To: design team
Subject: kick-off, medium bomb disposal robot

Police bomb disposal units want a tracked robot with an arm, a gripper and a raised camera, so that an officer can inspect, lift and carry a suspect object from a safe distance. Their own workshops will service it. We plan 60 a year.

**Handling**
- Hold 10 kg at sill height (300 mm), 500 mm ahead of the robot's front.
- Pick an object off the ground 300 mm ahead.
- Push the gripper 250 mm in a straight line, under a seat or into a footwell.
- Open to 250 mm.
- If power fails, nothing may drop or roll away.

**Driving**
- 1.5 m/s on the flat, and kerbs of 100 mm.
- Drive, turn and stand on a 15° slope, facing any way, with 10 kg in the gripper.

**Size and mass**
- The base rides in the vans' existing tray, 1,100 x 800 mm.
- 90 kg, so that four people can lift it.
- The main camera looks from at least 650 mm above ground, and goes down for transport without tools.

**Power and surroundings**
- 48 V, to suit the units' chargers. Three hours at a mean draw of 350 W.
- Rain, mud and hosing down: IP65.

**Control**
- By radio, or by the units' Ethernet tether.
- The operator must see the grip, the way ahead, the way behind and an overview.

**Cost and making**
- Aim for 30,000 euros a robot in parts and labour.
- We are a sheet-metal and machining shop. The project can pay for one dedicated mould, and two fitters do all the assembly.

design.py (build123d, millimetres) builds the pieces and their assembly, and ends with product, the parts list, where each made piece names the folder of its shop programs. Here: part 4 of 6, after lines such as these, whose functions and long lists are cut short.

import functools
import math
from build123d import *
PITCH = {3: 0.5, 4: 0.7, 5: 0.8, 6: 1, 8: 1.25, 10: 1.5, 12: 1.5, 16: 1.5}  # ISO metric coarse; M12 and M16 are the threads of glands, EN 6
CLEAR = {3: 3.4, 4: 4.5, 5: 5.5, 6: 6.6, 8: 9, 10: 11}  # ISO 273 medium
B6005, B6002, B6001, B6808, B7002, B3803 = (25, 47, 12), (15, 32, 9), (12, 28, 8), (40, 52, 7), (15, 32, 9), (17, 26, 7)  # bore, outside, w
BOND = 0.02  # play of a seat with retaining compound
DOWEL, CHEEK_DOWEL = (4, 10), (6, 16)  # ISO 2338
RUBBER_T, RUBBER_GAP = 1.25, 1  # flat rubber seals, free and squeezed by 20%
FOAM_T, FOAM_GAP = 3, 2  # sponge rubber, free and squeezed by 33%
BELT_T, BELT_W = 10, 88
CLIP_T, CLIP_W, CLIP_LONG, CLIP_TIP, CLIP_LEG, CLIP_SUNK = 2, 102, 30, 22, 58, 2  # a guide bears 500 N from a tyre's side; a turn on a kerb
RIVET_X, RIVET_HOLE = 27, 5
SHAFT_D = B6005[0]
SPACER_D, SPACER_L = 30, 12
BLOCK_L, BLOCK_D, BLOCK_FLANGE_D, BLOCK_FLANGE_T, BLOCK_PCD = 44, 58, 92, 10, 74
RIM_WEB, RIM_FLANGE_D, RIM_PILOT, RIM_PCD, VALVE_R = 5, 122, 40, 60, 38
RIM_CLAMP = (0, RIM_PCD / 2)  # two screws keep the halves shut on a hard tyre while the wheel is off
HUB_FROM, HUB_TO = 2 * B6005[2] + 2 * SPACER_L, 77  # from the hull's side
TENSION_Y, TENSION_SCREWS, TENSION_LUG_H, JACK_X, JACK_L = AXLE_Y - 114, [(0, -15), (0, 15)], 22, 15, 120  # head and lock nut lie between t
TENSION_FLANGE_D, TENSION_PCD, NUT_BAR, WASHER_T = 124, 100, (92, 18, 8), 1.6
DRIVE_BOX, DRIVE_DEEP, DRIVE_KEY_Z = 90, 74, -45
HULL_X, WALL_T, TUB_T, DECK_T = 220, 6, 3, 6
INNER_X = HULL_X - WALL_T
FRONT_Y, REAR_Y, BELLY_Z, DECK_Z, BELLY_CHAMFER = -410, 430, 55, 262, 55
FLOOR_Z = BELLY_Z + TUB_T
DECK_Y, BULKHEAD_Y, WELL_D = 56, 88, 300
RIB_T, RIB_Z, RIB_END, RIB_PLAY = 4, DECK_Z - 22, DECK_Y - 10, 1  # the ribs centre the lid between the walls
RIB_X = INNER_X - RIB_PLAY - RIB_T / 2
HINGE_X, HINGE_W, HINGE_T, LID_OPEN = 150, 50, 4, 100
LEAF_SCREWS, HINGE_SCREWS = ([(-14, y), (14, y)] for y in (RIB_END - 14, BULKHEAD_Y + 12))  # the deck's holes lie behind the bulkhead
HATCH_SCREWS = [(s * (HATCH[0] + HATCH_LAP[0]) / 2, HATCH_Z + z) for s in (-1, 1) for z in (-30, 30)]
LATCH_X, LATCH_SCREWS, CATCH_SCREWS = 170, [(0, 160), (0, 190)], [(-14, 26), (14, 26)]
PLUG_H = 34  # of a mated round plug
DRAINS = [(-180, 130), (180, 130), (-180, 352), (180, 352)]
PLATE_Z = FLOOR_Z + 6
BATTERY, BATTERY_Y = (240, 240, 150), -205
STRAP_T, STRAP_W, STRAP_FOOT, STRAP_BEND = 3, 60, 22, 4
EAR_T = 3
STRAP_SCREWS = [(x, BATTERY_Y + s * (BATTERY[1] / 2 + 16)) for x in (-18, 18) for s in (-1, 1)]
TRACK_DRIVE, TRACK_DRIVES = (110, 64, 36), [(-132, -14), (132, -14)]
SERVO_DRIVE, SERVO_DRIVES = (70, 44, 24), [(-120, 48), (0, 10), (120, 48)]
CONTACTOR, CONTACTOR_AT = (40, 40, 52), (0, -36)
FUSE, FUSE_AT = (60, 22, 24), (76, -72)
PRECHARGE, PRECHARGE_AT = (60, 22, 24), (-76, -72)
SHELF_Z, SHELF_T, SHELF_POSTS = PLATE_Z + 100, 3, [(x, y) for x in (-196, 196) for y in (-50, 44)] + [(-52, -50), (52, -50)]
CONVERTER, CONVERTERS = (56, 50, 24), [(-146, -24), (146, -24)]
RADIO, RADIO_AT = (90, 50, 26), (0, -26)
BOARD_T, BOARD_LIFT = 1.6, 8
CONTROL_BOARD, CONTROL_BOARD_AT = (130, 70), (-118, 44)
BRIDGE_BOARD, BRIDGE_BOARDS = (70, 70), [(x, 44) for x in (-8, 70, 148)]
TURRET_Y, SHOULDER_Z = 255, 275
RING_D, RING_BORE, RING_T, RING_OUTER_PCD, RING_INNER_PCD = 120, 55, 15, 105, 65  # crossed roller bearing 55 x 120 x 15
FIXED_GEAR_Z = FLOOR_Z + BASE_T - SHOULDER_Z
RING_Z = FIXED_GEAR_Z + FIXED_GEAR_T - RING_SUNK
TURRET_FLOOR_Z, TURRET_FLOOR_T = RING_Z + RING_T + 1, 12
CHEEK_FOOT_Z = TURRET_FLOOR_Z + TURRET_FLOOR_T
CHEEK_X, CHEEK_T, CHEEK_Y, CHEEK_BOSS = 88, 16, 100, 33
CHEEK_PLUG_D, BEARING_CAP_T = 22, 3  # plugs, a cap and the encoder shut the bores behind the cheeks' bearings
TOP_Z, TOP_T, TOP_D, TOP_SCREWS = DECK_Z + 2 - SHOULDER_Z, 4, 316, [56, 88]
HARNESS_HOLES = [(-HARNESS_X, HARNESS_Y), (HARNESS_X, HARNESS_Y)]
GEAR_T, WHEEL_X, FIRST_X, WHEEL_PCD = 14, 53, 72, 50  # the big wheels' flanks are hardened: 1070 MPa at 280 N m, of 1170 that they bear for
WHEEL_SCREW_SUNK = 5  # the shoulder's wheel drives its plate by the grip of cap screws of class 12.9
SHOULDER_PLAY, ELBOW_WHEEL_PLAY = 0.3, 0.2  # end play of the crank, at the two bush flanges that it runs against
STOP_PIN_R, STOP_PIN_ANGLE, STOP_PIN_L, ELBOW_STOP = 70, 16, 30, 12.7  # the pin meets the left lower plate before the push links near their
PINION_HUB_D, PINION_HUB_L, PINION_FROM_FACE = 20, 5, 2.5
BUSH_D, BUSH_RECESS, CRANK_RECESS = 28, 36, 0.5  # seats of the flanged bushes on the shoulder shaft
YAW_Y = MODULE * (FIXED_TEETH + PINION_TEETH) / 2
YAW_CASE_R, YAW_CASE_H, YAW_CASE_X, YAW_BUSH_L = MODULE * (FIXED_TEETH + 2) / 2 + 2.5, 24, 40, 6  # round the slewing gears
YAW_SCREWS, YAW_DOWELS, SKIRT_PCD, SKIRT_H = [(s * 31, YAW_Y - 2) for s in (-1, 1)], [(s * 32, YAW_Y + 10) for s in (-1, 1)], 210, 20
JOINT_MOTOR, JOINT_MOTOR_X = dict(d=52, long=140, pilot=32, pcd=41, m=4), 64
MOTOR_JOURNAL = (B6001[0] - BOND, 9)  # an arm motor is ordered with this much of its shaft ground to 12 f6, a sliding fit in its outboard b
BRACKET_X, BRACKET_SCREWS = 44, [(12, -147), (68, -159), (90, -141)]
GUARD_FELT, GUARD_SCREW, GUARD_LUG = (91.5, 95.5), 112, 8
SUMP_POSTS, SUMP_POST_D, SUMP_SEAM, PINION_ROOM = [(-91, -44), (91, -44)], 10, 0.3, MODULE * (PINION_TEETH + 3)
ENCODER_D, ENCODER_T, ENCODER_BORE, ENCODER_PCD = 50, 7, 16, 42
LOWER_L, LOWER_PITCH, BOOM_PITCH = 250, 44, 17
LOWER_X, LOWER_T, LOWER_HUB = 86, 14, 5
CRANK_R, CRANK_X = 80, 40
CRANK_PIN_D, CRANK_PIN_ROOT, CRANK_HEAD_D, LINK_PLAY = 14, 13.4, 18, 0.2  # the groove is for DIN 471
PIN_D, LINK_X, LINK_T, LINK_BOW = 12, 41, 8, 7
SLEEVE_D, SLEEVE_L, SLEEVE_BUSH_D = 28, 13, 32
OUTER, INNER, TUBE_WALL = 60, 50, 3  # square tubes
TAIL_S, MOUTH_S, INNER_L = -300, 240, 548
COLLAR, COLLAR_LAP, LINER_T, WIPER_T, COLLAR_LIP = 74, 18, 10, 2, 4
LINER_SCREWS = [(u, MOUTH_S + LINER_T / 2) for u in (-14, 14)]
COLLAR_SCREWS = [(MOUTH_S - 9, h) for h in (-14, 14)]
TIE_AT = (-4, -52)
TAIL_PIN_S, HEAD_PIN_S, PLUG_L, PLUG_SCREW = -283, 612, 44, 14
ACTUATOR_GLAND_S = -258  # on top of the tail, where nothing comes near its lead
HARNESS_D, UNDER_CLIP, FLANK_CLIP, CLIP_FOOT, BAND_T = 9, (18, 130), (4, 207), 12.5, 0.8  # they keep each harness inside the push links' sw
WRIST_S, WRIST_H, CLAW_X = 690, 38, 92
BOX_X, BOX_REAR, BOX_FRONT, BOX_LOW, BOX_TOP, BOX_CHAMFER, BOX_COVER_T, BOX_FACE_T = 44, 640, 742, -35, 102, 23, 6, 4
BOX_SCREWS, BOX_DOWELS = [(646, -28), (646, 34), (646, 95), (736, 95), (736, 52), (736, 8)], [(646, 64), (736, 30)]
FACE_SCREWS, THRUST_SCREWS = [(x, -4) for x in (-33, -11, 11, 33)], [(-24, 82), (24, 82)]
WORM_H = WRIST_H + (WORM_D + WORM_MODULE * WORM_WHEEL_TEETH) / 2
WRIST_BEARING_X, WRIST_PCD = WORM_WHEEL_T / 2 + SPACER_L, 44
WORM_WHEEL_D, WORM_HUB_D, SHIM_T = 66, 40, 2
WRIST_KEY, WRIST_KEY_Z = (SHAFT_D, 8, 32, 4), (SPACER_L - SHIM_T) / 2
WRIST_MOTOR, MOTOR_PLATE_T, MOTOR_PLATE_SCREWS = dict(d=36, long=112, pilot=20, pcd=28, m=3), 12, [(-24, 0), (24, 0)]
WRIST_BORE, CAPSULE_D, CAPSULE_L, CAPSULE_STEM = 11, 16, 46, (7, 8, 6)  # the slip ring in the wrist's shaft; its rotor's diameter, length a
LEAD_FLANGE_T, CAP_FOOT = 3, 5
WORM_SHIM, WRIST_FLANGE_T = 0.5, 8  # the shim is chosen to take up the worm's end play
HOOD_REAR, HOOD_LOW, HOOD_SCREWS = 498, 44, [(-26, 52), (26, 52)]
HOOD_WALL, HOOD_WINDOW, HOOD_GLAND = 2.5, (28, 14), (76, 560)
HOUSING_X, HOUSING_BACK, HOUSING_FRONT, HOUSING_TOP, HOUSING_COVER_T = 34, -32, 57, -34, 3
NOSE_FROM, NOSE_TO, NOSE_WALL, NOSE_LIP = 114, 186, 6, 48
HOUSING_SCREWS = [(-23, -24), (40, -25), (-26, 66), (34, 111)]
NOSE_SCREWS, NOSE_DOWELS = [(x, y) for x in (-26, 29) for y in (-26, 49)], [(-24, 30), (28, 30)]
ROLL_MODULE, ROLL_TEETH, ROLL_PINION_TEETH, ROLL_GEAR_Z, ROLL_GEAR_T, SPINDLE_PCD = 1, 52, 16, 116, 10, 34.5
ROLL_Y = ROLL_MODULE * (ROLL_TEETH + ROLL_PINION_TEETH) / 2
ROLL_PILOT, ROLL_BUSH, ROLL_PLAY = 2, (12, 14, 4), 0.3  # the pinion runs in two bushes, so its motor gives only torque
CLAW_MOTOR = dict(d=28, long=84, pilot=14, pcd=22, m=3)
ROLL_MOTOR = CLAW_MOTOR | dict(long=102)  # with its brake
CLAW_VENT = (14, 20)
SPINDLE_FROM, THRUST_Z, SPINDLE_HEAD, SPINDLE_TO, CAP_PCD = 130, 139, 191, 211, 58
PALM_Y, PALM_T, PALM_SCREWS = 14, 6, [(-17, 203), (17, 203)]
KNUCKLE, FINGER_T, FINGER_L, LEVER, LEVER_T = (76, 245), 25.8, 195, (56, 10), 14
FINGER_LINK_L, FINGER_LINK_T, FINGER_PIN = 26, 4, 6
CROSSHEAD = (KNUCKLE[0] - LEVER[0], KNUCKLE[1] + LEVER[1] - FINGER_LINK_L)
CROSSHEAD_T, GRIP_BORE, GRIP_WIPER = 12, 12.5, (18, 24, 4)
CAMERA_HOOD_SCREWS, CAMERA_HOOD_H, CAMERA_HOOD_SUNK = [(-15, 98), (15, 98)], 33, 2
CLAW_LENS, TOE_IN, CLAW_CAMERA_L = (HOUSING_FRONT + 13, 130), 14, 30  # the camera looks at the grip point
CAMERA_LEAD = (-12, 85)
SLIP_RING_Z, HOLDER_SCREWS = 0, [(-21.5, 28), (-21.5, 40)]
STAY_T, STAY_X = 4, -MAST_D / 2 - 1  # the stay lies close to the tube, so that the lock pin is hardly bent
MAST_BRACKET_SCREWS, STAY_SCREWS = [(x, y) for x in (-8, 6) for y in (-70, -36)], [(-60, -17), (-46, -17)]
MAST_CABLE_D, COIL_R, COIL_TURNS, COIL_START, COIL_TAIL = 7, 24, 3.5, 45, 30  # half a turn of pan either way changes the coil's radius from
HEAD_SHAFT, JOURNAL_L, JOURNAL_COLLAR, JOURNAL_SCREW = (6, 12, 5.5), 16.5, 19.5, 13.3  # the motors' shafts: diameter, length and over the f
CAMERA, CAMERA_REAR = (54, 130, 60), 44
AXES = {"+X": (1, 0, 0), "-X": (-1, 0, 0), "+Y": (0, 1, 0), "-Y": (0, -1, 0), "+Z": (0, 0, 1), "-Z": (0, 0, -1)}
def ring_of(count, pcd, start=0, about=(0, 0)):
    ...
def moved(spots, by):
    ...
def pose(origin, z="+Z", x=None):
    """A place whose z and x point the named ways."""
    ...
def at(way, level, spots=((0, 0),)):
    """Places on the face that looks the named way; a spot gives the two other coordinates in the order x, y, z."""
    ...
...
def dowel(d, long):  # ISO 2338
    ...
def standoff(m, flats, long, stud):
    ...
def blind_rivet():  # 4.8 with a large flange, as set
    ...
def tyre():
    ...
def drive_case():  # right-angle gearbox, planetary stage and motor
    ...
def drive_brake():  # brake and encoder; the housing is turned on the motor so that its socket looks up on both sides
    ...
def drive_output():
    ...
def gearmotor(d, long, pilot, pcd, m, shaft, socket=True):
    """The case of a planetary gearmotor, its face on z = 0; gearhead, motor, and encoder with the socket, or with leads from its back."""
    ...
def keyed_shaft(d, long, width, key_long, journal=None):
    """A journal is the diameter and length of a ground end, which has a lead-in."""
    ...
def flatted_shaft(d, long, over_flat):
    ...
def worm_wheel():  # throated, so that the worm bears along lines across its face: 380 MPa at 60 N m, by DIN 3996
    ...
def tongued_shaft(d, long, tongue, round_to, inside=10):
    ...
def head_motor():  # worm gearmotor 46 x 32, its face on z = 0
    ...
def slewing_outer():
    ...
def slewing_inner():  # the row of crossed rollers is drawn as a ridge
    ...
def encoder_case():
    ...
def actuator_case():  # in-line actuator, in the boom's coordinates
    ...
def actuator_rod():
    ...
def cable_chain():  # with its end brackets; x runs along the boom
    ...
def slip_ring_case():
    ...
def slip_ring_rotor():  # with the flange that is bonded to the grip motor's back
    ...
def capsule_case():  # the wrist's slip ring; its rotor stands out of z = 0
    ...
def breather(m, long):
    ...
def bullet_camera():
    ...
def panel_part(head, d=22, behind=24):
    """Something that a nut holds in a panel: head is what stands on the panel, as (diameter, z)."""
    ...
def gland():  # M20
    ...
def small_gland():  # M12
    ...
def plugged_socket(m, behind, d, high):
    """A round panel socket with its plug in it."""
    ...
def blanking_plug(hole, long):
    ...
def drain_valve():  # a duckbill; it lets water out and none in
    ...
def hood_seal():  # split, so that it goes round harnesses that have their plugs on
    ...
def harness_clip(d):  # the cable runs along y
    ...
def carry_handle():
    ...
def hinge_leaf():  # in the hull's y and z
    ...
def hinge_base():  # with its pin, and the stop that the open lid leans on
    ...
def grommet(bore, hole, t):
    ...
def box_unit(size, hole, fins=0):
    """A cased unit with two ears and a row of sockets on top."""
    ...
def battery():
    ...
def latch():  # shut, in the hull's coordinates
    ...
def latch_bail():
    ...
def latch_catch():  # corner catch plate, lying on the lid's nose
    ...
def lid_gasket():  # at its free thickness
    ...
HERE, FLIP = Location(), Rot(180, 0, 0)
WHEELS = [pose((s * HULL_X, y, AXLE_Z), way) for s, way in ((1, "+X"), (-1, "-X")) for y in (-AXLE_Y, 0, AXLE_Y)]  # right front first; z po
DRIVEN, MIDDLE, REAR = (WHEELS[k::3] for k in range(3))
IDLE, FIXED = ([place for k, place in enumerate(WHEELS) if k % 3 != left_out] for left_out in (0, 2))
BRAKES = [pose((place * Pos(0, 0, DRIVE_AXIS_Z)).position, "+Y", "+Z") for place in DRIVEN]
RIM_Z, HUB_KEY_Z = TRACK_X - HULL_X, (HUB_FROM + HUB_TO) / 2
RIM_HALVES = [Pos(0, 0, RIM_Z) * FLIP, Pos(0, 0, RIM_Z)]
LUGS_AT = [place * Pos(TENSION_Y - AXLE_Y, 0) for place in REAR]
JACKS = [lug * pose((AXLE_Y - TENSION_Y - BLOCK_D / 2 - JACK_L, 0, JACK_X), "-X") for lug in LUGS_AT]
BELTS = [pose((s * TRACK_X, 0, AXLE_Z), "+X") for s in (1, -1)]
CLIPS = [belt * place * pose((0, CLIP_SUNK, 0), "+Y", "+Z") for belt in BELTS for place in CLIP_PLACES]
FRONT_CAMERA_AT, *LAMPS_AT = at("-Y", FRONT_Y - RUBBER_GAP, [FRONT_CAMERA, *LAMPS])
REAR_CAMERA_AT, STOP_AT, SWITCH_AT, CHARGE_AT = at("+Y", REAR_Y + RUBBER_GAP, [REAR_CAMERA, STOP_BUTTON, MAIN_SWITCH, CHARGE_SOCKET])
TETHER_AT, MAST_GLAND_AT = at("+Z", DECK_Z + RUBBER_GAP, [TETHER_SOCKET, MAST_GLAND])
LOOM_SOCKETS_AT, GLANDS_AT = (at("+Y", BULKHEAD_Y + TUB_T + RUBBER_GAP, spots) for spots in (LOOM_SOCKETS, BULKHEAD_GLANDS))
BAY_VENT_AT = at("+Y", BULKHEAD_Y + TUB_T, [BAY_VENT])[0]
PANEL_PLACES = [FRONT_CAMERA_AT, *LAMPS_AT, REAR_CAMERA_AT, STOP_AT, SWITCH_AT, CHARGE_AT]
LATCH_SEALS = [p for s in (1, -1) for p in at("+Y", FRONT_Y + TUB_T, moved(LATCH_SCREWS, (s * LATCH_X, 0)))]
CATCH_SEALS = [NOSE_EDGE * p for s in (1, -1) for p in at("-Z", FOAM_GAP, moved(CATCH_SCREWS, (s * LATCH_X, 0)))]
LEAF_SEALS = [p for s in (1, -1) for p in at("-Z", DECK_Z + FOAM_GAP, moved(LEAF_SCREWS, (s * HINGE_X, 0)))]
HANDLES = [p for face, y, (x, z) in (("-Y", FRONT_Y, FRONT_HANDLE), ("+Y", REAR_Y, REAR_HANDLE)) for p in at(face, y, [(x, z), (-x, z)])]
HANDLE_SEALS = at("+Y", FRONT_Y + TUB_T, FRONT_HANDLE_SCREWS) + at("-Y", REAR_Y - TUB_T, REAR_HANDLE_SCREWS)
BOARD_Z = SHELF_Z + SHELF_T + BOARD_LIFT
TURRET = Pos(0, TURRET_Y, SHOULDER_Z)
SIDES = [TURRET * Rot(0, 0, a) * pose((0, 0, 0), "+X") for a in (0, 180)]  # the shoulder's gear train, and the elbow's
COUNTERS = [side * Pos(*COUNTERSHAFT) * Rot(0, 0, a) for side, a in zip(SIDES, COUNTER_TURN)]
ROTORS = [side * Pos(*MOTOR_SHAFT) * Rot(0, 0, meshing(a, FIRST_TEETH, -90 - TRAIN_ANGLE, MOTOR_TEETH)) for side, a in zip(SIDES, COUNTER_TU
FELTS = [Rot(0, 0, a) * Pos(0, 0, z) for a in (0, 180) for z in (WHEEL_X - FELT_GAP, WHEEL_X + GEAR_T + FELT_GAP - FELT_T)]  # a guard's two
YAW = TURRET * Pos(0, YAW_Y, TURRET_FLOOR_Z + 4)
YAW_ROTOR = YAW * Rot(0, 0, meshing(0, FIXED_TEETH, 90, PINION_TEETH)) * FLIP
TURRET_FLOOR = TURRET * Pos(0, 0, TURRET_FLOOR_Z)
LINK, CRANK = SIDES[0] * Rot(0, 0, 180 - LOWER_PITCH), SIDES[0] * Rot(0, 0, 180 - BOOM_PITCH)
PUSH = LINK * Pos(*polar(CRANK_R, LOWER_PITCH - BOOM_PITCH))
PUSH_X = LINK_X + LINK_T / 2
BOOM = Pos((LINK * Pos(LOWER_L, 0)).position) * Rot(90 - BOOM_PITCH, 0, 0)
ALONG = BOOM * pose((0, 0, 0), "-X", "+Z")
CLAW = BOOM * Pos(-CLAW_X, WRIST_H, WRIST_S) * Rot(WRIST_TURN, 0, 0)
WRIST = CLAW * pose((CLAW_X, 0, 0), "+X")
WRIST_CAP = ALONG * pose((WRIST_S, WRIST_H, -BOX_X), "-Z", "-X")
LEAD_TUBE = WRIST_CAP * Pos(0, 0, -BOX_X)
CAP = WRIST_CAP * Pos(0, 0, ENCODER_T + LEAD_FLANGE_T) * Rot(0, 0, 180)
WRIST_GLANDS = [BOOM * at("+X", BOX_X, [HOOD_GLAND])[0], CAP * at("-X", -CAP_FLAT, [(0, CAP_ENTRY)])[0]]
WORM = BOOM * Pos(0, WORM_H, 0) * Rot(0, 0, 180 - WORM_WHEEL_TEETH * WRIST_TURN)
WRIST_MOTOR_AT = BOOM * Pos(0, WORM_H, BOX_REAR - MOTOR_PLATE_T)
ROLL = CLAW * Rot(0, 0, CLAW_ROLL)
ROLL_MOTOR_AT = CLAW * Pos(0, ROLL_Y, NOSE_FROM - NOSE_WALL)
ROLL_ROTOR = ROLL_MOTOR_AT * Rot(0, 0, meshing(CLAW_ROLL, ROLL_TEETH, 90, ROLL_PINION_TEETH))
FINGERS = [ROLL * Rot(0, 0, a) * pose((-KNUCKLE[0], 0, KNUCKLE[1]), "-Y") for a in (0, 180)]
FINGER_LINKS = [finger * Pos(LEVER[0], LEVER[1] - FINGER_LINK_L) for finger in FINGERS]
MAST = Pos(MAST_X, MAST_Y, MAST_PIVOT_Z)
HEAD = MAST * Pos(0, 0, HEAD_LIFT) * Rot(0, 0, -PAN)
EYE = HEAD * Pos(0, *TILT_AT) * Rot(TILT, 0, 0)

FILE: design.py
TILT_HUB = EYE * pose((CAMERA[0] / 2, 0, 0), "+X", "-Z")
HEAD_CUPS = [HEAD * cup for cup in CUPS]
JOURNALS = [MAST * Pos(0, 0, HEAD_LIFT), TILT_HUB * Pos(0, 0, TILT_FACE) * Rot(0, 0, 90)]  # pan and tilt, at their cups' faces; x points to the set screw
COIL_CLIPS = [MAST * Pos(0, 0, MAST_L + 3) * COIL_FOOT, HEAD * COIL_HEAD]
STAY_FACE = STAY_X - STAY_T


def within(frames, places):
    return [frame * place for frame in (frames if isinstance(frames, list) else [frames]) for place in places]


def rise(*heights):
    return [Pos(0, 0, z) for z in heights]


def keyed(z, floor=SHAFT_D / 2 - 4):
    """The place of a key in its seat."""
    return pose((floor, 0, z), "+X", "+Z")


def both(z, spots=((0, 0),)):
    """Places on two opposite faces, z either side of the middle."""
    return at("+Z", z, spots) + at("-Z", -z, spots)


def spot(frame, x=0, y=0, z=0):
    return [round(c, 3) for c in (frame * Pos(x, y, z)).position]


def way(frame, name="+Z", long=1):
    return [round(long * c, 6) for c in (frame * Pos(AXES[name])).position - frame.position]


def copies(*items, of=0):
    """The names of the copies in set number `of`; an item is a piece's name, or its name and how many belong to a set."""
    sets = [(item, 1) if isinstance(item, str) else item for item in items]
    return [f"{name}-{of * count + k + 1}" for name, count in sets for k in range(count)]


def put(names, frame=HERE, name="+Z", travel=30):
    return {"put": copies(names) if not isinstance(names, list) else names, "from": way(frame, name), "travel": travel}


def via(names, *moves):
    return {"put": copies(names) if not isinstance(names, list) else names, "path": [list(move) for move in moves]}


def by_well(names, frame, name, travel):
    """The way in of something under the deck: down through the turret's well, and across."""
    first = Vector(way(frame, name)) * travel
    free = frame.position + first
    return via(names, first, (-free.X, TURRET_Y - free.Y, 0), (0, 0, DECK_Z))


def group(name, *steps):
    return {"group": name, "steps": list(steps)}


def made(name, material, finish, **more):
    return {name: {"folder": more.pop("folder", name.lower().replace(" ", "_")), "material": material, "finish": finish, **more}}


def unit(name, material, finish, grams, *threads, **more):
    return {"bought": name, "material": material, "finish": finish, "grams": grams, **more, **({"threads": sum(threads, [])} if threads else {})}


def thread(places, m, depth, male=False, pitch=None):
    return [{"male": male, "d": m, "pitch": pitch or PITCH[m], "from": spot(place), "to": spot(place, z=-depth)} for place in places]


def cable(d, *legs, finish="black rubber"):
    """Each leg is a body, a frame, and the points in that frame that the cable passes."""
    points = [(body, (frame * Pos(*p)).position) for body, frame, *passes in legs for p in passes]
    steps = [(b[1] - a[1]).normalized() for a, b in zip(points, points[1:])]
    ways = [(come + go).normalized() for come, go in zip(steps[:1] + steps, steps + steps[-1:])]
    return {"d": d, "finish": finish, "through": [[body, [round(c, 1) for c in p], [round(c, 3) for c in w]] for (body, p), w in zip(points, ways)]}


def lead(d, *points, finish="black rubber"):
    return cable(d, ("hull", HERE, *points), finish=finish)


def port(place, size, z, along=0):
    """Where a lead meets a cased unit's sockets, and a point above it."""
    x, y = place[0] + along, place[1] + size[1] / 2 - 7
    return [(x, y, z + size[2]), (x, y, z + size[2] + 12)]

def plug(board, place):
    """Where a lead meets a board's connector, and a point above it."""
    return [(board[0] + place[0], board[1] + place[1], BOARD_Z + z) for z in (8, 22)]


def hinge(name, on, moves, frame, axis="+Z", **more):
    return {"name": name, "type": "hinge", "on": on, "moves": moves, "at": spot(frame), "axis": way(frame, axis), **more}


if __name__ == "__main__":
    wall, rim, hub, block, spacer = make_side_wall(), make_rim_half(), make_hub(), make_bearing_block(), make_spacer()
    drive_axle, idler_axle, lug, belt, clip = make_drive_axle(), make_idler_axle(), make_tension_lug(), make_track_belt(), make_guide_clip()
    cheek, bracket, countershaft, first_gear, motor_pinion = make_cheek(), make_gear_bracket(), make_countershaft(), make_first_gear(), make_motor_pinion()
    guard, lower_plate, push_link, bridge_board = make_gear_guard(), make_lower_plate(), make_push_link(), make_bridge_board()
    palm_plate, finger, finger_link, finger_pad = make_palm_plate(), make_finger(), make_finger_link(), make_finger_pad()
    inner_6005, outer_6005, seal, wheel_key, big_circlip = inner_ring(B6005), outer_ring(B6005), shaft_seal(), key(8, 7, 25), circlip(25)
    wheel_tyre, rivet, track_case, track_output, end_washer = tyre(), blind_rivet(), drive_case(), drive_output(), ring(8.4, 32, 3)
    joint_motor, arm_shaft = gearmotor(**JOINT_MOTOR, shaft=12), keyed_shaft(12, 32, 4, 20, MOTOR_JOURNAL)
    sump, felt, cheek_plug, coil_holder = make_gear_sump(), make_gear_felt(), blanking_plug(CHEEK_PLUG_D, 5), harness_clip(MAST_CABLE_D)
    big_bush, short_bush, finger_bush, short_key = flanged_bush(25, 28, 11.5, 35), ring(12.05, 14, 8), flanged_bush(10, 12, 12, 18), key(8, 7, 18)
    panel_nut, gland_nut, cable_gland, insert = nut(22, 27, 4), nut(20, 24, 4), gland(), ring(3, 4, 4, -4)
    panel_seal, gland_seal, screw_seal = flat_seal(22, 28), flat_seal(20, 24), ring(4.5, 7, RUBBER_GAP)
    lid_rib, gear_cover, link_sleeve, ply = make_lid_rib(), make_gear_cover(), make_link_sleeve(), belt_ply()
    hull_camera = panel_part([(30, 0), (30, 7), (26, 10), (16, 10), (16, 8), (0, 8)])
    lamp = panel_part([(28, 0), (28, 5), (22, 7), (0, 8)])
    socket = panel_part([(28, 0), (28, 3), (24, 3), (24, 16), (0, 16)])
    shelf_post, board_post, draw_latch, bail, catch = standoff(4, 7, SHELF_Z - PLATE_Z, 5), standoff(3, 5.5, BOARD_LIFT, 6), latch(), latch_bail(), latch_catch()
    track_drive, servo_drive, converter = box_unit(TRACK_DRIVE, CLEAR[4], 8), box_unit(SERVO_DRIVE, CLEAR[4], 4), box_unit(CONVERTER, CLEAR[3], 5)
    encoder, encoder_ring, worm_motor, worm_motor_shaft = encoder_case(), ring(ENCODER_BORE, 24, ENCODER_T), head_motor(), flatted_shaft(*HEAD_SHAFT)
    tension_block, nut_bar, liner, cup, track_brake = make_tension_block(), make_nut_bar(), make_liner(), make_bearing_cup(), drive_brake()
    handle, leaf, hinge_foot, valve, p_clip = carry_handle(), hinge_leaf(), hinge_base(), drain_valve(), harness_clip(HARNESS_D)
    lead_gland, small_nut, loom_socket, pin, support_ring = small_gland(), nut(12, 15, 3), plugged_socket(20, 11, 22, PLUG_H), dowel(*DOWEL), ring(25.1, 32, SHIM_T)

    assembly = Compound(children=[
        HERE * make_tub(),  # Tub-1
        *[pose((x, 0, 0), "+X") * wall for x in (INNER_X, -HULL_X)],  # Side wall
        Pos(0, 0, DECK_Z - DECK_T) * make_deck(),  # Deck-1
        pose((0, BULKHEAD_Y + TUB_T, 0), "-Y") * make_bulkhead(),  # Bulkhead-1
        Pos(0, 0, FLOOR_Z) * make_floor_plate(),  # Floor plate-1
        Pos(0, TURRET_Y, FLOOR_Z) * make_turret_base(),  # Turret base-1
        *[p * clinch_nut() for p in at("-Y", REAR_Y - TUB_T, HATCH_SCREWS)],  # Hatch nut
        pose((0, REAR_Y + TUB_T, 0), "-Y") * make_hatch(),  # Hatch-1
        *[p * button_screw(4, 8) for p in at("+Y", REAR_Y + TUB_T, HATCH_SCREWS)],  # Hatch screw
        HERE * lid_gasket(),  # Lid gasket-1
        HERE * make_lid(),  # Lid-1
        *[pose((s * RIB_X - RIB_T / 2, 0, 0), "+X") * lid_rib for s in (1, -1)],  # Lid rib
        pose((0, RIB_END, 0), "-Y") * make_cross_rib(),  # Cross rib-1
        *[Pos(s * HINGE_X, 0) * hinge_foot for s in (1, -1)],  # Hinge
        *[Pos(s * HINGE_X, 0) * leaf for s in (1, -1)],  # Hinge leaf
        *[Pos(s * HINGE_X, 0) * p * flush_screw(5, 10) for s in (1, -1) for p in at("+Z", DECK_Z + HINGE_T, HINGE_SCREWS)],  # Hinge screw
        *[p * screw_seal for p in LEAF_SEALS],  # Leaf seal
        *[p * Pos(0, 0, RUBBER_GAP) * button_screw(4, 8) for p in LEAF_SEALS],  # Leaf screw
        *[p * handle for p in HANDLES],  # Carry handle
        *[p * ring(6.7, 11, RUBBER_GAP) for p in HANDLE_SEALS],  # Handle seal
        *[p * Pos(0, 0, RUBBER_GAP) * cap_screw(6, 16) for p in HANDLE_SEALS],  # Handle screw
        *[p * valve for p in at("-Z", BELLY_Z, DRAINS)],  # Drain valve
        *[Pos(s * LATCH_X, 0) * draw_latch for s in (1, -1)],  # Latch
        *[Pos(s * LATCH_X, 0) * bail for s in (1, -1)],  # Latch bail
        *[p * screw_seal for p in LATCH_SEALS],  # Latch seal
        *[p * Pos(0, 0, RUBBER_GAP) * button_screw(4, 10) for p in LATCH_SEALS],  # Latch screw
        *[Pos(s * LATCH_X, 0) * catch for s in (1, -1)],  # Catch
        *[p * screw_seal for p in CATCH_SEALS],  # Catch seal
        *[p * Pos(0, 0, RUBBER_GAP) * button_screw(4, 8) for p in CATCH_SEALS],  # Catch screw
        *[p * hull_camera for p in (FRONT_CAMERA_AT, REAR_CAMERA_AT)],  # Drive camera
        *[p * lamp for p in LAMPS_AT],  # Lamp
        STOP_AT * panel_part([(30, 0), (30, 10), (20, 10), (20, 16), (40, 18), (40, 26), (30, 31), (0, 32)], behind=44),  # Stop button-1
        SWITCH_AT * panel_part([(30, 0), (30, 10), (18, 10), (16, 24), (0, 24)], behind=44),  # Main switch-1
        CHARGE_AT * socket,  # Charge socket-1
        TETHER_AT * socket,  # Tether socket-1
        *[p * panel_seal for p in (*PANEL_PLACES, TETHER_AT)],  # Panel seal
        *[p * Pos(0, 0, -RUBBER_GAP - TUB_T - 4) * panel_nut for p in PANEL_PLACES],  # Panel nut
        TETHER_AT * Pos(0, 0, -RUBBER_GAP - DECK_T - 4) * panel_nut,  # Panel nut-8
        *[p * loom_socket for p in LOOM_SOCKETS_AT],  # Loom socket
        *[p * cable_gland for p in (*GLANDS_AT, MAST_GLAND_AT)],  # Gland
        *[p * gland_seal for p in (*LOOM_SOCKETS_AT, *GLANDS_AT, MAST_GLAND_AT)],  # Gland seal
        *[p * Pos(0, 0, -RUBBER_GAP - TUB_T - 4) * gland_nut for p in (*LOOM_SOCKETS_AT, *GLANDS_AT)],  # Gland nut
        MAST_GLAND_AT * Pos(0, 0, -RUBBER_GAP - DECK_T - 4) * gland_nut,  # Gland nut-6
        BAY_VENT_AT * breather(12, 10),  # Bay vent-1
        BAY_VENT_AT * Pos(0, 0, -TUB_T - 3) * small_nut,  # Bay vent nut-1
        *[p * p_clip for p in LOOM_CLIPS],  # Loom clip
        *[p * Pos(-CLIP_FOOT, 0, BAND_T) * button_screw(3, 4) for p in LOOM_CLIPS],  # Loom clip screw

        Pos(0, BATTERY_Y, FLOOR_Z) * battery(),  # Battery-1
        Pos(0, BATTERY_Y, STRAP_Z - FOAM_T) * pad(200, STRAP_W - 10, FOAM_T),  # Battery pad-1
        Pos(0, BATTERY_Y) * make_battery_strap(),  # Battery strap-1
        *[p * cap_screw(5, 8) for p in at("+Z", PLATE_Z + STRAP_T, STRAP_SCREWS)],  # Strap screw
        *[p * track_drive for p in at("+Z", PLATE_Z, TRACK_DRIVES)],  # Track controller
        *[p * servo_drive for p in at("+Z", PLATE_Z, SERVO_DRIVES)],  # Joint controller
        Pos(*CONTACTOR_AT, PLATE_Z) * box_unit(CONTACTOR, CLEAR[4]),  # Contactor-1
        Pos(*FUSE_AT, PLATE_Z) * box_unit(FUSE, CLEAR[4]),  # Fuse-1
        Pos(*PRECHARGE_AT, PLATE_Z) * box_unit(PRECHARGE, CLEAR[4]),  # Precharge-1
        *[p * cap_screw(4, 8) for p in at("+Z", PLATE_Z + EAR_T, PLATE_SCREWS)],  # Drive screw
        *[p * shelf_post for p in at("+Z", PLATE_Z, SHELF_POSTS)],  # Shelf post
        Pos(0, 0, SHELF_Z) * make_shelf(),  # Shelf-1
        *[p * button_screw(4, 8) for p in at("+Z", SHELF_Z + SHELF_T, SHELF_POSTS)],  # Shelf screw
        *[p * converter for p in at("+Z", SHELF_Z + SHELF_T, CONVERTERS[:1])],  # Motor converter
        *[p * converter for p in at("+Z", SHELF_Z + SHELF_T, CONVERTERS[1:])],  # Control converter
        Pos(*RADIO_AT, SHELF_Z + SHELF_T) * box_unit(RADIO, CLEAR[3], 5),  # Radio-1
        *[p * cap_screw(3, 6) for p in at("+Z", SHELF_Z + SHELF_T + EAR_T, SHELF_SCREWS)],  # Module screw
        *[p * board_post for p in at("+Z", SHELF_Z + SHELF_T, BOARD_POSTS)],  # Board post
        Pos(*CONTROL_BOARD_AT, BOARD_Z) * make_control_board(),  # Control board-1
        *[p * bridge_board for p in at("+Z", BOARD_Z, BRIDGE_BOARDS)],  # Bridge board
        *[p * button_screw(3, 6) for p in at("+Z", BOARD_Z + BOARD_T, BOARD_POSTS)],  # Board screw

        *[p * block for p in FIXED],  # Bearing block
        *[p * tension_block for p in REAR],  # Tension block
        *[p * outer_6005 for p in within(WHEELS, rise(0, B6005[2] + SPACER_L))],  # Wheel bearing outer
        *[p * inner_6005 for p in within(WHEELS, rise(0, B6005[2] + SPACER_L))],  # Wheel bearing inner
        *[p * spacer for p in within(WHEELS, rise(B6005[2], HUB_FROM - SPACER_L))],  # Wheel spacer
        *[p * Pos(0, 0, BLOCK_L - 7) * seal for p in WHEELS],  # Wheel seal
        *[p * drive_axle for p in DRIVEN],  # Drive axle
        *[p * idler_axle for p in IDLE],  # Idler axle
        *[p * Pos(0, 0, -1.2) * big_circlip for p in WHEELS],  # Axle circlip
        *[p * keyed(HUB_KEY_Z) * wheel_key for p in WHEELS],  # Hub key
        *[p * keyed(DRIVE_KEY_Z) * wheel_key for p in DRIVEN],  # Drive key
        *[p * hub for p in WHEELS],  # Hub
        *[p * Pos(0, 0, HUB_TO + 0.1) * end_washer for p in WHEELS],  # End washer
        *[p * Pos(0, 0, HUB_TO + 3.1) * cap_screw(8, 20) for p in WHEELS],  # End screw
        *[p * rim for p in within(WHEELS, RIM_HALVES)],  # Rim half
        *[p * flush_screw(5, 10) for p in within(within(WHEELS, RIM_HALVES), at("+Z", RIM_WEB, [RIM_CLAMP]))],  # Rim clamp screw
        *[p * Pos(0, 0, RIM_Z) * wheel_tyre for p in WHEELS],  # Tyre
        *[p * cap_screw(8, 20) for p in within(WHEELS, at("+Z", RIM_Z + RIM_WEB, RIM_SCREWS))],  # Rim screw
        *[p * cap_screw(8, 16) for p in within(MIDDLE, at("-Z", -WALL_T, BLOCK_SCREWS))],  # Block screw
        *[p * nut_bar for p in within(REAR, at("-Z", -WALL_T, [(0, z) for _, z in TENSION_BOLTS[::2]]))],  # Nut bar
        *[p * ring(8.4, 16, WASHER_T) for p in within(REAR, at("+Z", BLOCK_FLANGE_T, TENSION_BOLTS))],  # Tension washer
        *[p * hex_bolt(8, 25, 13, 5.3) for p in within(REAR, at("+Z", BLOCK_FLANGE_T + WASHER_T, TENSION_BOLTS))],  # Tension bolt
        *[p * track_case for p in DRIVEN],  # Track motor
        *[p * track_output for p in DRIVEN],  # Track motor output
        *[p * track_brake for p in BRAKES],  # Track motor brake
        *[p * cap_screw(8, 90) for p in within(DRIVEN, at("-Z", -WALL_T - DRIVE_DEEP, BLOCK_SCREWS))],  # Track motor screw
        *[p * lug for p in LUGS_AT],  # Tension lug
        *[p * cap_screw(6, 20) for p in within(LUGS_AT, at("-Z", -WALL_T, TENSION_SCREWS))],  # Lug screw
        *[p * hex_bolt(8, JACK_L, 13, 5.3) for p in JACKS],  # Jack screw
        *[p * pose((-7, 0, JACK_X), "-X") * nut(8, 13, 6.8) for p in LUGS_AT],  # Jack nut
        *[p * belt for p in BELTS],  # Track belt
        *[p * ply for p in BELTS],  # Belt ply
        *[p * clip for p in CLIPS],  # Guide clip
        *[p * rivet for p in within(CLIPS, at("+Z", BELT_T - CLIP_SUNK, [(-RIVET_X, 0), (RIVET_X, 0)]))],  # Rivet

        TURRET * Pos(0, 0, FIXED_GEAR_Z) * make_turret_gear(),  # Turret gear-1
        *[p * button_screw(6, 25) for p in at("-Z", BELLY_Z, moved(BASE_SCREWS, (0, TURRET_Y)))],  # Base screw
        TURRET * Pos(0, 0, RING_Z) * Rot(0, 0, 22.5) * slewing_outer(),  # Turret bearing outer-1
        TURRET * Pos(0, 0, RING_Z) * Rot(0, 0, 22.5) * slewing_inner(),  # Turret bearing inner-1
        *[p * cap_screw(5, 16) for p in within(TURRET, at("+Z", RING_Z + RING_T - 5.4, OUTER_RING_SCREWS))],  # Outer ring screw
        *[p * cap_screw(5, 16) for p in within(TURRET, at("+Z", CHEEK_FOOT_Z - 6, INNER_RING_SCREWS))],  # Inner ring screw
        TURRET_FLOOR * make_turret_floor(),  # Turret floor-1
        TURRET_FLOOR * make_pinion_case(),  # Pinion case-1
        *[p * pin for p in within(TURRET_FLOOR, at("+Z", -DOWEL[1] / 2, YAW_DOWELS))],  # Case dowel
        *[p * cap_screw(5, 30) for p in within(TURRET_FLOOR, at("-Z", 5.4 - YAW_CASE_H, YAW_SCREWS))],  # Case screw
        TURRET_FLOOR * Pos(0, YAW_Y, -YAW_CASE_H) * ring(12.05, 14, YAW_BUSH_L),  # Yaw bush-1
        TURRET_FLOOR * make_gear_skirt(),  # Gear skirt-1
        *[p * button_screw(4, 10) for p in within(TURRET_FLOOR, at("-Z", -3, SKIRT_SCREWS))],  # Skirt screw
        YAW * FLIP * joint_motor,  # Turret motor-1
        YAW_ROTOR * keyed_shaft(12, 28, 4, 18),  # Turret motor shaft-1
        YAW_ROTOR * Pos(0, 0, PINION_FROM_FACE + PINION_HUB_L + GEAR_T) * FLIP * make_yaw_pinion(),  # Yaw pinion-1
        *[p * flush_screw(4, 12) for p in within(YAW, at("-Z", -4, motor_screws(JOINT_MOTOR)))],  # Turret motor screw
        *[p * Pos(0, 0, CHEEK_X) * cheek for p in SIDES],  # Cheek
        *[p * flush_screw(6, 25) for p in within(TURRET, at("-Z", TURRET_FLOOR_Z, FOOT_SCREWS))],  # Cheek screw
        *[p * dowel(*CHEEK_DOWEL) for p in within(TURRET, at("+Z", CHEEK_FOOT_Z - CHEEK_DOWEL[1] / 2, FOOT_DOWELS))],  # Cheek dowel
        *[p * Pos(0, 0, CHEEK_X) * outer_6005 for p in SIDES],  # Shoulder bearing outer
        *[p * Pos(0, 0, CHEEK_X) * inner_6005 for p in SIDES],  # Shoulder bearing inner
        *[p * Pos(0, 0, CHEEK_X) * outer_ring(B6002) for p in COUNTERS],  # Counter bearing outer
        *[p * Pos(0, 0, CHEEK_X) * inner_ring(B6002) for p in COUNTERS],  # Counter bearing inner
        *[p * Pos(0, 0, CHEEK_X) * outer_ring(B6001) for p in ROTORS],  # Pinion bearing outer
        *[p * Pos(0, 0, CHEEK_X) * inner_ring(B6001) for p in ROTORS],  # Pinion bearing inner
        *[p * Pos(0, 0, BRACKET_X) * bracket for p in SIDES],  # Gear bracket
        *[p * flush_screw(6, 30) for p in within(SIDES, at("+Z", CHEEK_X + CHEEK_T, BRACKET_SCREWS))],  # Bracket screw
        *[p * Pos(0, 0, JOINT_MOTOR_X + 6) * gear_cover for p in SIDES],  # Gear cover
        *[p * Pos(0, 0, BRACKET_X) * short_bush for p in COUNTERS],  # Counter bush
        *[p * countershaft for p in COUNTERS],  # Countershaft
        *[p * keyed(FIRST_X + GEAR_T / 2 + 0.5, 6.5) * key(6, 6, 14) for p in COUNTERS],  # Counter key
        *[p * Pos(0, 0, FIRST_X) * first_gear for p in COUNTERS],  # First gear
        *[p * Pos(*MOTOR_SHAFT, JOINT_MOTOR_X) * joint_motor for p in SIDES],  # Arm motor
        *[p * Pos(0, 0, JOINT_MOTOR_X) * arm_shaft for p in ROTORS],  # Arm motor shaft
        *[p * Pos(0, 0, FIRST_X + GEAR_T) * FLIP * motor_pinion for p in ROTORS],  # Motor pinion
        *[p * flush_screw(4, 12) for p in within(SIDES, at("+Z", JOINT_MOTOR_X + 6, motor_screws(JOINT_MOTOR, MOTOR_SHAFT)))],  # Arm motor screw
        TURRET * Pos(0, 0, TOP_Z) * make_front_top_plate(),  # Front top plate-1
        TURRET * Pos(0, 0, TOP_Z) * make_rear_top_plate(),  # Rear top plate-1
        *[p * button_screw(5, 12) for p in within(SIDES, at("+Y", TOP_Z + TOP_T, [(s * y, CHEEK_X + CHEEK_T / 2) for s in (-1, 1) for y in TOP_SCREWS]))],  # Top screw
        *[p * grommet(11, 16, TOP_T) for p in within(TURRET, at("+Z", TOP_Z, HARNESS_HOLES))],  # Harness grommet
        Pos(0, TURRET_Y, DECK_Z) * make_felt_ring(),  # Felt ring-1
        *[p * guard for p in SIDES],  # Gear guard
        *[p * sump for p in SIDES],  # Gear sump
        *[p * felt for p in within(SIDES, FELTS)],  # Gear felt
        *[p * insert for p in within(SIDES, at("+Y", 0, GUARD_SCREWS))],  # Guard insert
        *[p * cap_screw(3, 12) for p in within(SIDES, at("+Y", GUARD_LUG, GUARD_SCREWS))],  # Guard screw
        *[p * insert for p in within(SIDES, at("+Z", CHEEK_X, SUMP_POSTS))],  # Sump insert
        *[p * cap_screw(3, 20) for p in within(SIDES, at("+Z", CHEEK_X + CHEEK_T, SUMP_POSTS))],  # Sump screw
        *[p * cheek_plug for p in within(SIDES, at("+Z", CHEEK_X + CHEEK_T, [COUNTERSHAFT, MOTOR_SHAFT]))],  # Cheek plug
        SIDES[1] * Pos(0, 0, CHEEK_X + CHEEK_T) * make_bearing_cap(),  # Bearing cap-1
        *[p * button_screw(3, 6) for p in within(SIDES[1], at("+Z", CHEEK_X + CHEEK_T + BEARING_CAP_T, ring_of(2, ENCODER_PCD)))],  # Bearing cap screw
        SIDES[0] * Pos(0, 0, CHEEK_X + CHEEK_T) * encoder,  # Shoulder encoder-1
        LINK * Pos(0, 0, CHEEK_X + CHEEK_T) * encoder_ring,  # Shoulder encoder ring-1
        *[p * button_screw(3, 10) for p in within(SIDES[0], at("+Z", CHEEK_X + CHEEK_T + ENCODER_T, ring_of(2, ENCODER_PCD)))],  # Encoder screw

        LINK * make_shoulder_shaft(),  # Shoulder shaft-1
        *[LINK * keyed(s * LOWER_KEY_X) * short_key for s in (1, -1)],  # Shoulder key
        *[LINK * p * lower_plate for p in at("-Z", LOWER_X) + at("+Z", -LOWER_X)],  # Lower plate
        *[LINK * p * support_ring for p in both(LOWER_X)],  # Shim
        *[LINK * p * spacer for p in rise(WHEEL_X + SHOULDER_PLAY - SPACER_L, -WHEEL_X)],  # Shoulder spacer
        LINK * Pos(0, 0, WHEEL_X) * make_main_wheel(),  # Main wheel-1
        CRANK * Pos(0, 0, -WHEEL_X - GEAR_T) * make_elbow_wheel(),  # Elbow wheel-1
        CRANK * Pos(*STOP_PIN_AT, -WHEEL_X - STOP_PIN_L) * dowel(PIN_D, STOP_PIN_L),  # Stop pin-1
        *[LINK * p * cap_screw(6, 20) for p in at("-Z", WHEEL_X + WHEEL_SCREW_SUNK, WHEEL_SCREWS)],  # Wheel screw
        *[LINK * p * big_bush for z in (WHEEL_X + SHOULDER_PLAY, ELBOW_WHEEL_PLAY - WHEEL_X - GEAR_T) for p in at("-Z", z + BUSH_FLANGE_T)],  # Wheel bush
        CRANK * make_crank(),  # Crank-1
        *[CRANK * p * big_bush for p in both(CRANK_X - CRANK_RECESS)],  # Crank bush
        CRANK * Pos(CRANK_R, 0) * make_crank_pin(),  # Crank pin-1
        CRANK * pose((CRANK_R + (CRANK_PIN_D - BOND) / 2 + 6, 0, 0), "+X") * set_screw(6, 6),  # Crank screw-1
        CRANK * Pos(CRANK_R, 0, -WHEEL_X - GEAR_T - 1.05) * circlip(CRANK_PIN_D),  # Crank circlip-1
        CRANK * Pos(CRANK_R, 0, -WHEEL_X) * make_link_spacer(),  # Link spacer-1
        *[PUSH * p * push_link for p in rise(PUSH_X, -PUSH_X)],  # Push link
        *[PUSH * Pos(0, 0, s * PUSH_X - LINK_T / 2) * ring(CRANK_PIN_D + 0.05, CRANK_PIN_D + 2, LINK_T) for s in (1, -1)],  # Link bush
        *[PUSH * Pos(LOWER_L, 0, s * PUSH_X - LINK_T / 2) * ring(SLEEVE_D + 0.05, SLEEVE_BUSH_D, LINK_T) for s in (1, -1)],  # Sleeve bush
        *[PUSH * p * link_sleeve for p in both(CRANK_X, [(LOWER_L, 0)])],  # Link sleeve
        *[PUSH * p * button_screw(8, 20) for p in both(CRANK_X + SLEEVE_L, [(LOWER_L, 0)])],  # Link screw
        *[LINK * p * FLIP * flanged_bush(12, 14, 15, 20) for p in both(LOWER_X - LOWER_T, [(LOWER_L, 0)])],  # Elbow bush
        *[LINK * p * shoulder_screw(PIN_D, 30, 10, 16) for p in both(ELBOW_PIN_FROM, [(LOWER_L, 0)])],  # Elbow pin

        BOOM * make_outer_tube(),  # Outer tube-1
        ALONG * Pos(0, 0, OUTER / 2) * make_trunnion_plate(),  # Trunnion plate-1
        BOOM * pose((OUTER / 2, 0, 0), "+X", "-Z") * make_mirrored_trunnion_plate(),  # Mirrored trunnion plate-1
        ALONG * Pos(*TIE_AT) * make_tie_bar(),  # Tie bar-1
        *[ALONG * p * flush_screw(6, 20) for p in both(CRANK_X, [TIE_AT])],  # Tie screw
        BOOM * make_collar(),  # Collar-1
        *[BOOM * Pos(0, 0, MOUTH_S) * side * liner for side in SQUARE_SIDES[::2]],  # Liner
        *[BOOM * p * set_screw(6, 8) for p in within(SET_SIDES, at("+Y", LINER_OUT / 2 + 8, LINER_SCREWS))],  # Liner screw
        BOOM * Pos(0, 0, MOUTH_S + LINER_T) * make_wiper(),  # Wiper-1

        *[BOOM * p * p_clip for p in HARNESS_CLIPS],  # Harness clip
        *[BOOM * p * Pos(-CLIP_FOOT, 0, BAND_T) * button_screw(3, 4) for p in HARNESS_CLIPS],  # Clip screw
        BOOM * pose((0, OUTER / 2, ACTUATOR_GLAND_S), "+Y") * lead_gland,  # Actuator gland-1
        *[ALONG * p * button_screw(5, 10) for p in both(COLLAR / 2, COLLAR_SCREWS)],  # Collar screw
        BOOM * make_tail_plug(),  # Tail plug-1
        ALONG * Pos(TAIL_PIN_S, 0, -OUTER / 2) * dowel(8, OUTER),  # Tail pin-1
        BOOM * actuator_case(),  # Actuator-1
        BOOM * actuator_rod(),  # Actuator rod-1
        BOOM * make_inner_tube(),  # Inner tube-1
        BOOM * make_slider(),  # Slider-1
        *[BOOM * p * flush_screw(3, 10) for p in at("+Y", INNER / 2, SLIDER_SCREWS) + at("-Y", -INNER / 2, SLIDER_SCREWS)],  # Slider screw
        BOOM * make_head_plug(),  # Head plug-1
        ALONG * Pos(HEAD_PIN_S, 0, -INNER / 2) * dowel(8, INNER),  # Head pin-1
        *[BOOM * p * flush_screw(4, 12) for p in at("+Y", INNER / 2, HEAD_SCREWS) + at("-Y", -INNER / 2, HEAD_SCREWS)],  # Head screw
        *[BOOM * p * cap_screw(5, 55) for p in at("-Z", BOX_REAR - PLUG_L, PLUG_SCREWS)],  # Plug screw
        ALONG * cable_chain(),  # Cable chain-1
        *[BOOM * p * button_screw(3, 5) for p in at("+Y", OUTER / 2 + 2, CHAIN_SCREWS)],  # Chain screw
        *[BOOM * p * button_screw(3, 6) for p in at("-Z", HOOD_REAR - 2, CHAIN_END_SCREWS)],  # Chain end screw

        ALONG * make_wrist_box(),  # Wrist box-1
        ALONG * make_wrist_cover(),  # Wrist cover-1
        *[ALONG * p * flush_screw(4, 12) for p in at("-Z", -BOX_X, BOX_SCREWS)],  # Wrist cover screw
        *[ALONG * p * pin for p in at("+Z", -BOX_OPEN - 3, BOX_DOWELS)],  # Wrist dowel
        BOOM * Pos(0, 0, BOX_FRONT) * make_wrist_face(),  # Wrist face-1
        *[BOOM * p * flush_screw(4, 10) for p in at("+Z", BOX_FRONT + BOX_FACE_T, FACE_SCREWS)],  # Face screw
        *[BOOM * p * flush_screw(4, 10) for p in at("+Z", BOX_FRONT + BOX_FACE_T, THRUST_SCREWS)],  # Thrust screw
        WORM * Pos(0, 0, WRIST_S) * make_worm(),  # Worm-1
        *[WORM * p * outer_ring(B7002) for p in rise(BOX_REAR, WRIST_S + WORM_SEATS[1])],  # Worm bearing outer
        *[WORM * p * inner_ring(B7002) for p in rise(BOX_REAR, WRIST_S + WORM_SEATS[1])],  # Worm bearing inner
        BOOM * Pos(0, WORM_H, BOX_FRONT - WORM_SHIM) * ring(22, 30, WORM_SHIM),  # Worm shim-1
        WRIST_MOTOR_AT * make_motor_plate(),  # Motor plate-1
        WRIST_MOTOR_AT * gearmotor(**WRIST_MOTOR, shaft=8),  # Wrist motor-1
        WORM * Pos(0, 0, BOX_REAR - MOTOR_PLATE_T) * tongued_shaft(8, 11, 4, 3.5),  # Wrist motor shaft-1
        *[p * flush_screw(3, 16) for p in within(WRIST_MOTOR_AT, at("+Z", MOTOR_PLATE_T, motor_screws(WRIST_MOTOR)))],  # Wrist motor screw
        *[p * cap_screw(5, 20) for p in within(WRIST_MOTOR_AT, at("-Z", 0, MOTOR_PLATE_SCREWS))],  # Motor plate screw
        BOOM * make_motor_hood(),  # Motor hood-1
        *[BOOM * p * cap_screw(4, 12) for p in at("-Z", BOX_REAR - 6, HOOD_SCREWS)],  # Hood screw
        *[BOOM * p * insert for p in at("-Z", HOOD_REAR, CHAIN_END_SCREWS)],  # Hood insert
        BOOM * hood_seal(),  # Hood seal-1
        *[p * lead_gland for p in WRIST_GLANDS],  # Wrist gland
        WRIST_GLANDS[0] * Pos(0, 0, -HOOD_WALL - 3) * small_nut,  # Hood nut-1
        WRIST * make_wrist_shaft(),  # Wrist shaft-1
        WRIST * Pos(0, 0, CAPSULE_TO) * capsule_case(),  # Wrist slip ring-1
        LEAD_TUBE * Pos(0, 0, CAPSULE_TO) * flatted_shaft(*CAPSULE_STEM),  # Wrist slip ring rotor-1
        LEAD_TUBE * make_lead_tube(),  # Lead tube-1
        WRIST * worm_wheel(),  # Worm wheel-1
        WRIST * keyed(WRIST_KEY_Z) * key(8, 7, WRIST_KEY[2]),  # Wrist key-1
        WRIST * Pos(0, 0, -WRIST_BEARING_X) * spacer,  # Wrist spacer-1
        WRIST * Pos(0, 0, WRIST_BEARING_X - SHIM_T) * support_ring,  # Wrist shim-1
        *[WRIST * p * outer_6005 for p in both(WRIST_BEARING_X)],  # Wrist bearing outer
        *[WRIST * p * inner_6005 for p in both(WRIST_BEARING_X)],  # Wrist bearing inner
        WRIST * Pos(0, 0, WRIST_BEARING_X + B6005[2]) * big_circlip,  # Wrist circlip-1
        WRIST * Pos(0, 0, 7 - BOX_X) * FLIP * seal,  # Wrist seal-1
        WRIST_CAP * Rot(0, 0, 90) * encoder,  # Wrist encoder-1
        WRIST * Pos(0, 0, BOX_X) * encoder_ring,  # Wrist encoder ring-1
        CAP * make_wrist_cap(),  # Wrist cap-1
        *[p * cap_screw(3, 20) for p in within(WRIST_CAP, at("+Z", ENCODER_T + LEAD_FLANGE_T + CAP_FOOT, ring_of(2, ENCODER_PCD, 90)))],  # Cap screw

        CLAW * make_claw_housing(),  # Claw housing-1
        *[CLAW * p * flush_screw(5, 16) for p in at("-X", HOUSING_WALL_X, ring_of(6, WRIST_PCD, 30))],  # Flange screw
        CLAW * pose((-HOUSING_X, 0, 0), "+X") * make_claw_cover(),  # Claw cover-1
        *[CLAW * p * button_screw(3, 8) for p in at("-X", -HOUSING_X, HOUSING_SCREWS)],  # Claw cover screw
        CLAW * at("+Y", HOUSING_FRONT - 3, [CAMERA_LEAD])[0] * grommet(3.2, 6, 3),  # Camera grommet-1
        CLAW * make_camera_hood(),  # Camera hood-1
        CLAW * CLAW_EYE * Pos(0, 0, -CLAW_CAMERA_L) * bullet_camera(),  # Claw camera-1
        *[CLAW * p * cap_screw(3, 35) for p in at("+Y", HOUSING_FRONT + CAMERA_HOOD_H - CAMERA_HOOD_SUNK, CAMERA_HOOD_SCREWS)],  # Camera hood screw
        CLAW * at("-Z", HOUSING_TOP, [CLAW_VENT])[0] * breather(8, 6),  # Claw vent-1
        CLAW * make_slip_ring_holder(),  # Slip ring holder-1
        *[CLAW * p * cap_screw(3, 12) for p in at("-X", HOUSING_WALL_X - 6, HOLDER_SCREWS)],  # Holder screw
        CLAW * Pos(0, 0, SLIP_RING_Z) * slip_ring_case(),  # Slip ring-1
        ROLL * Pos(0, 0, SLIP_RING_Z) * slip_ring_rotor(),  # Slip ring rotor-1
        ROLL_MOTOR_AT * gearmotor(**ROLL_MOTOR, shaft=6, socket=False),  # Roll motor-1
        ROLL_ROTOR * keyed_shaft(6, 18, 2, 14),  # Roll motor shaft-1
        ROLL_ROTOR * Pos(0, 0, NOSE_WALL + ROLL_PLAY) * make_roll_pinion(),  # Roll pinion-1
        *[CLAW * Pos(0, ROLL_Y, z) * ring(ROLL_BUSH[0] + 0.05, *ROLL_BUSH[1:]) for z in (NOSE_FROM - ROLL_BUSH[2], GEAR_ROOM_TO)],  # Roll bush
        *[p * flush_screw(3, 12) for p in within(ROLL_MOTOR_AT, at("+Z", NOSE_WALL, motor_screws(ROLL_MOTOR)))],  # Roll motor screw
        CLAW * make_nose(),  # Nose-1
        *[CLAW * p * pin for p in at("+Z", NOSE_FROM - 4, NOSE_DOWELS)],  # Nose dowel
        *[CLAW * p * cap_screw(4, 45) for p in at("+Z", NOSE_SCREW_Z, NOSE_SCREWS)],  # Nose screw
        *[CLAW * p * outer_ring(B6808) for p in rise(SPINDLE_FROM, NOSE_TO - B6808[2])],  # Roll bearing outer
        *[CLAW * p * inner_ring(B6808) for p in rise(SPINDLE_FROM, NOSE_TO - B6808[2])],  # Roll bearing inner
        CLAW * make_spindle_spacer(),  # Spindle spacer-1
        CLAW * Pos(0, 0, NOSE_TO) * make_nose_cap(),  # Nose cap-1
        *[CLAW * p * flush_screw(3, 10) for p in at("+Z", NOSE_TO + 4, ring_of(4, CAP_PCD, 20))],  # Nose cap screw
        ROLL * make_spindle(),  # Spindle-1
        ROLL * Pos(0, 0, ROLL_GEAR_Z) * make_roll_gear(),  # Roll gear-1
        *[ROLL * p * cap_screw(3, 16) for p in at("-Z", ROLL_GEAR_Z + 4, ring_of(4, SPINDLE_PCD))],  # Roll gear screw
        ROLL * Pos(0, 0, ROLL_GEAR_Z) * gearmotor(**CLAW_MOTOR, shaft=6, socket=False),  # Grip motor-1
        ROLL * Pos(0, 0, ROLL_GEAR_Z) * tongued_shaft(6, 11, 4, 3),  # Grip motor shaft-1
        *[ROLL * p * flush_screw(3, 16) for p in at("+Z", SPINDLE_FOOT, motor_screws(CLAW_MOTOR))],  # Grip motor screw
        ROLL * make_grip_screw(),  # Grip screw-1
        ROLL * Pos(0, 0, THRUST_Z) * ring(10, 23.8, 6),  # Thrust bearing-1
        ROLL * Pos(0, 0, THRUST_Z + 6) * ring(11, 24, 3),  # Thrust bearing race-1
        ROLL * make_grip_nut(),  # Grip nut-1
        ROLL * Pos(0, 0, GRIP_SCREW_THREAD[1]) * ring(4.3, 12, 1),  # Stop washer-1
        ROLL * Pos(0, 0, GRIP_SCREW_THREAD[1] + 1) * button_screw(4, 8),  # Stop screw-1
        ROLL * Pos(0, 0, CROSSHEAD[1] + CROSSHEAD_T / 2) * blanking_plug(GRIP_BORE, 4),  # Grip plug-1
        ROLL * Pos(0, 0, SPINDLE_TO - GRIP_WIPER[2]) * ring(GRIP_WIPER[0] - 0.3, GRIP_WIPER[1] + 0.6, GRIP_WIPER[2]),  # Grip wiper-1
        *[ROLL * pose((0, y, 0), "-Y") * palm_plate for y in (PALM_Y + PALM_T, -PALM_Y)],  # Palm plate
        *[ROLL * p * button_screw(5, 16) for p in at("+Y", PALM_Y + PALM_T, PALM_SCREWS) + at("-Y", -PALM_Y - PALM_T, PALM_SCREWS)],  # Palm screw
        *[p * finger for p in FINGERS],  # Finger
        *[p * finger_bush for p in within(FINGERS, both(FINGER_T / 2))],  # Finger bush
        *[p * Pos(0, 0, -PALM_Y - PALM_T) * shoulder_screw(10, 2 * (PALM_Y + PALM_T), 8, 13) for p in FINGERS],  # Knuckle pin
        *[p * Pos(0, 0, -PALM_Y - PALM_T) * FLIP * lock_nut(8, 13, 6.8) for p in FINGERS],  # Knuckle nut
        *[p * finger_pad for p in within(FINGERS, PAD_PLACES)],  # Finger pad
        *[p * finger_link for p in within(FINGER_LINKS, rise(LEVER_T / 2 + 0.3, -LEVER_T / 2 - 0.3 - FINGER_LINK_T))],  # Finger link
        *[p * dowel(FINGER_PIN, 22) for p in within(FINGER_LINKS, at("+Z", -11, [(0, 0), (0, FINGER_LINK_L)]))],  # Finger pin

        MAST * make_mast_bracket(),  # Mast bracket-1
        *[MAST * p * cap_screw(5, 16) for p in at("+Z", -16, MAST_BRACKET_SCREWS)],  # Mast screw
        MAST * pose((STAY_FACE, 0, 0), "+X") * make_mast_stay(),  # Mast stay-1
        *[MAST * p * cap_screw(5, 12) for p in at("-X", STAY_FACE, STAY_SCREWS)],  # Stay screw
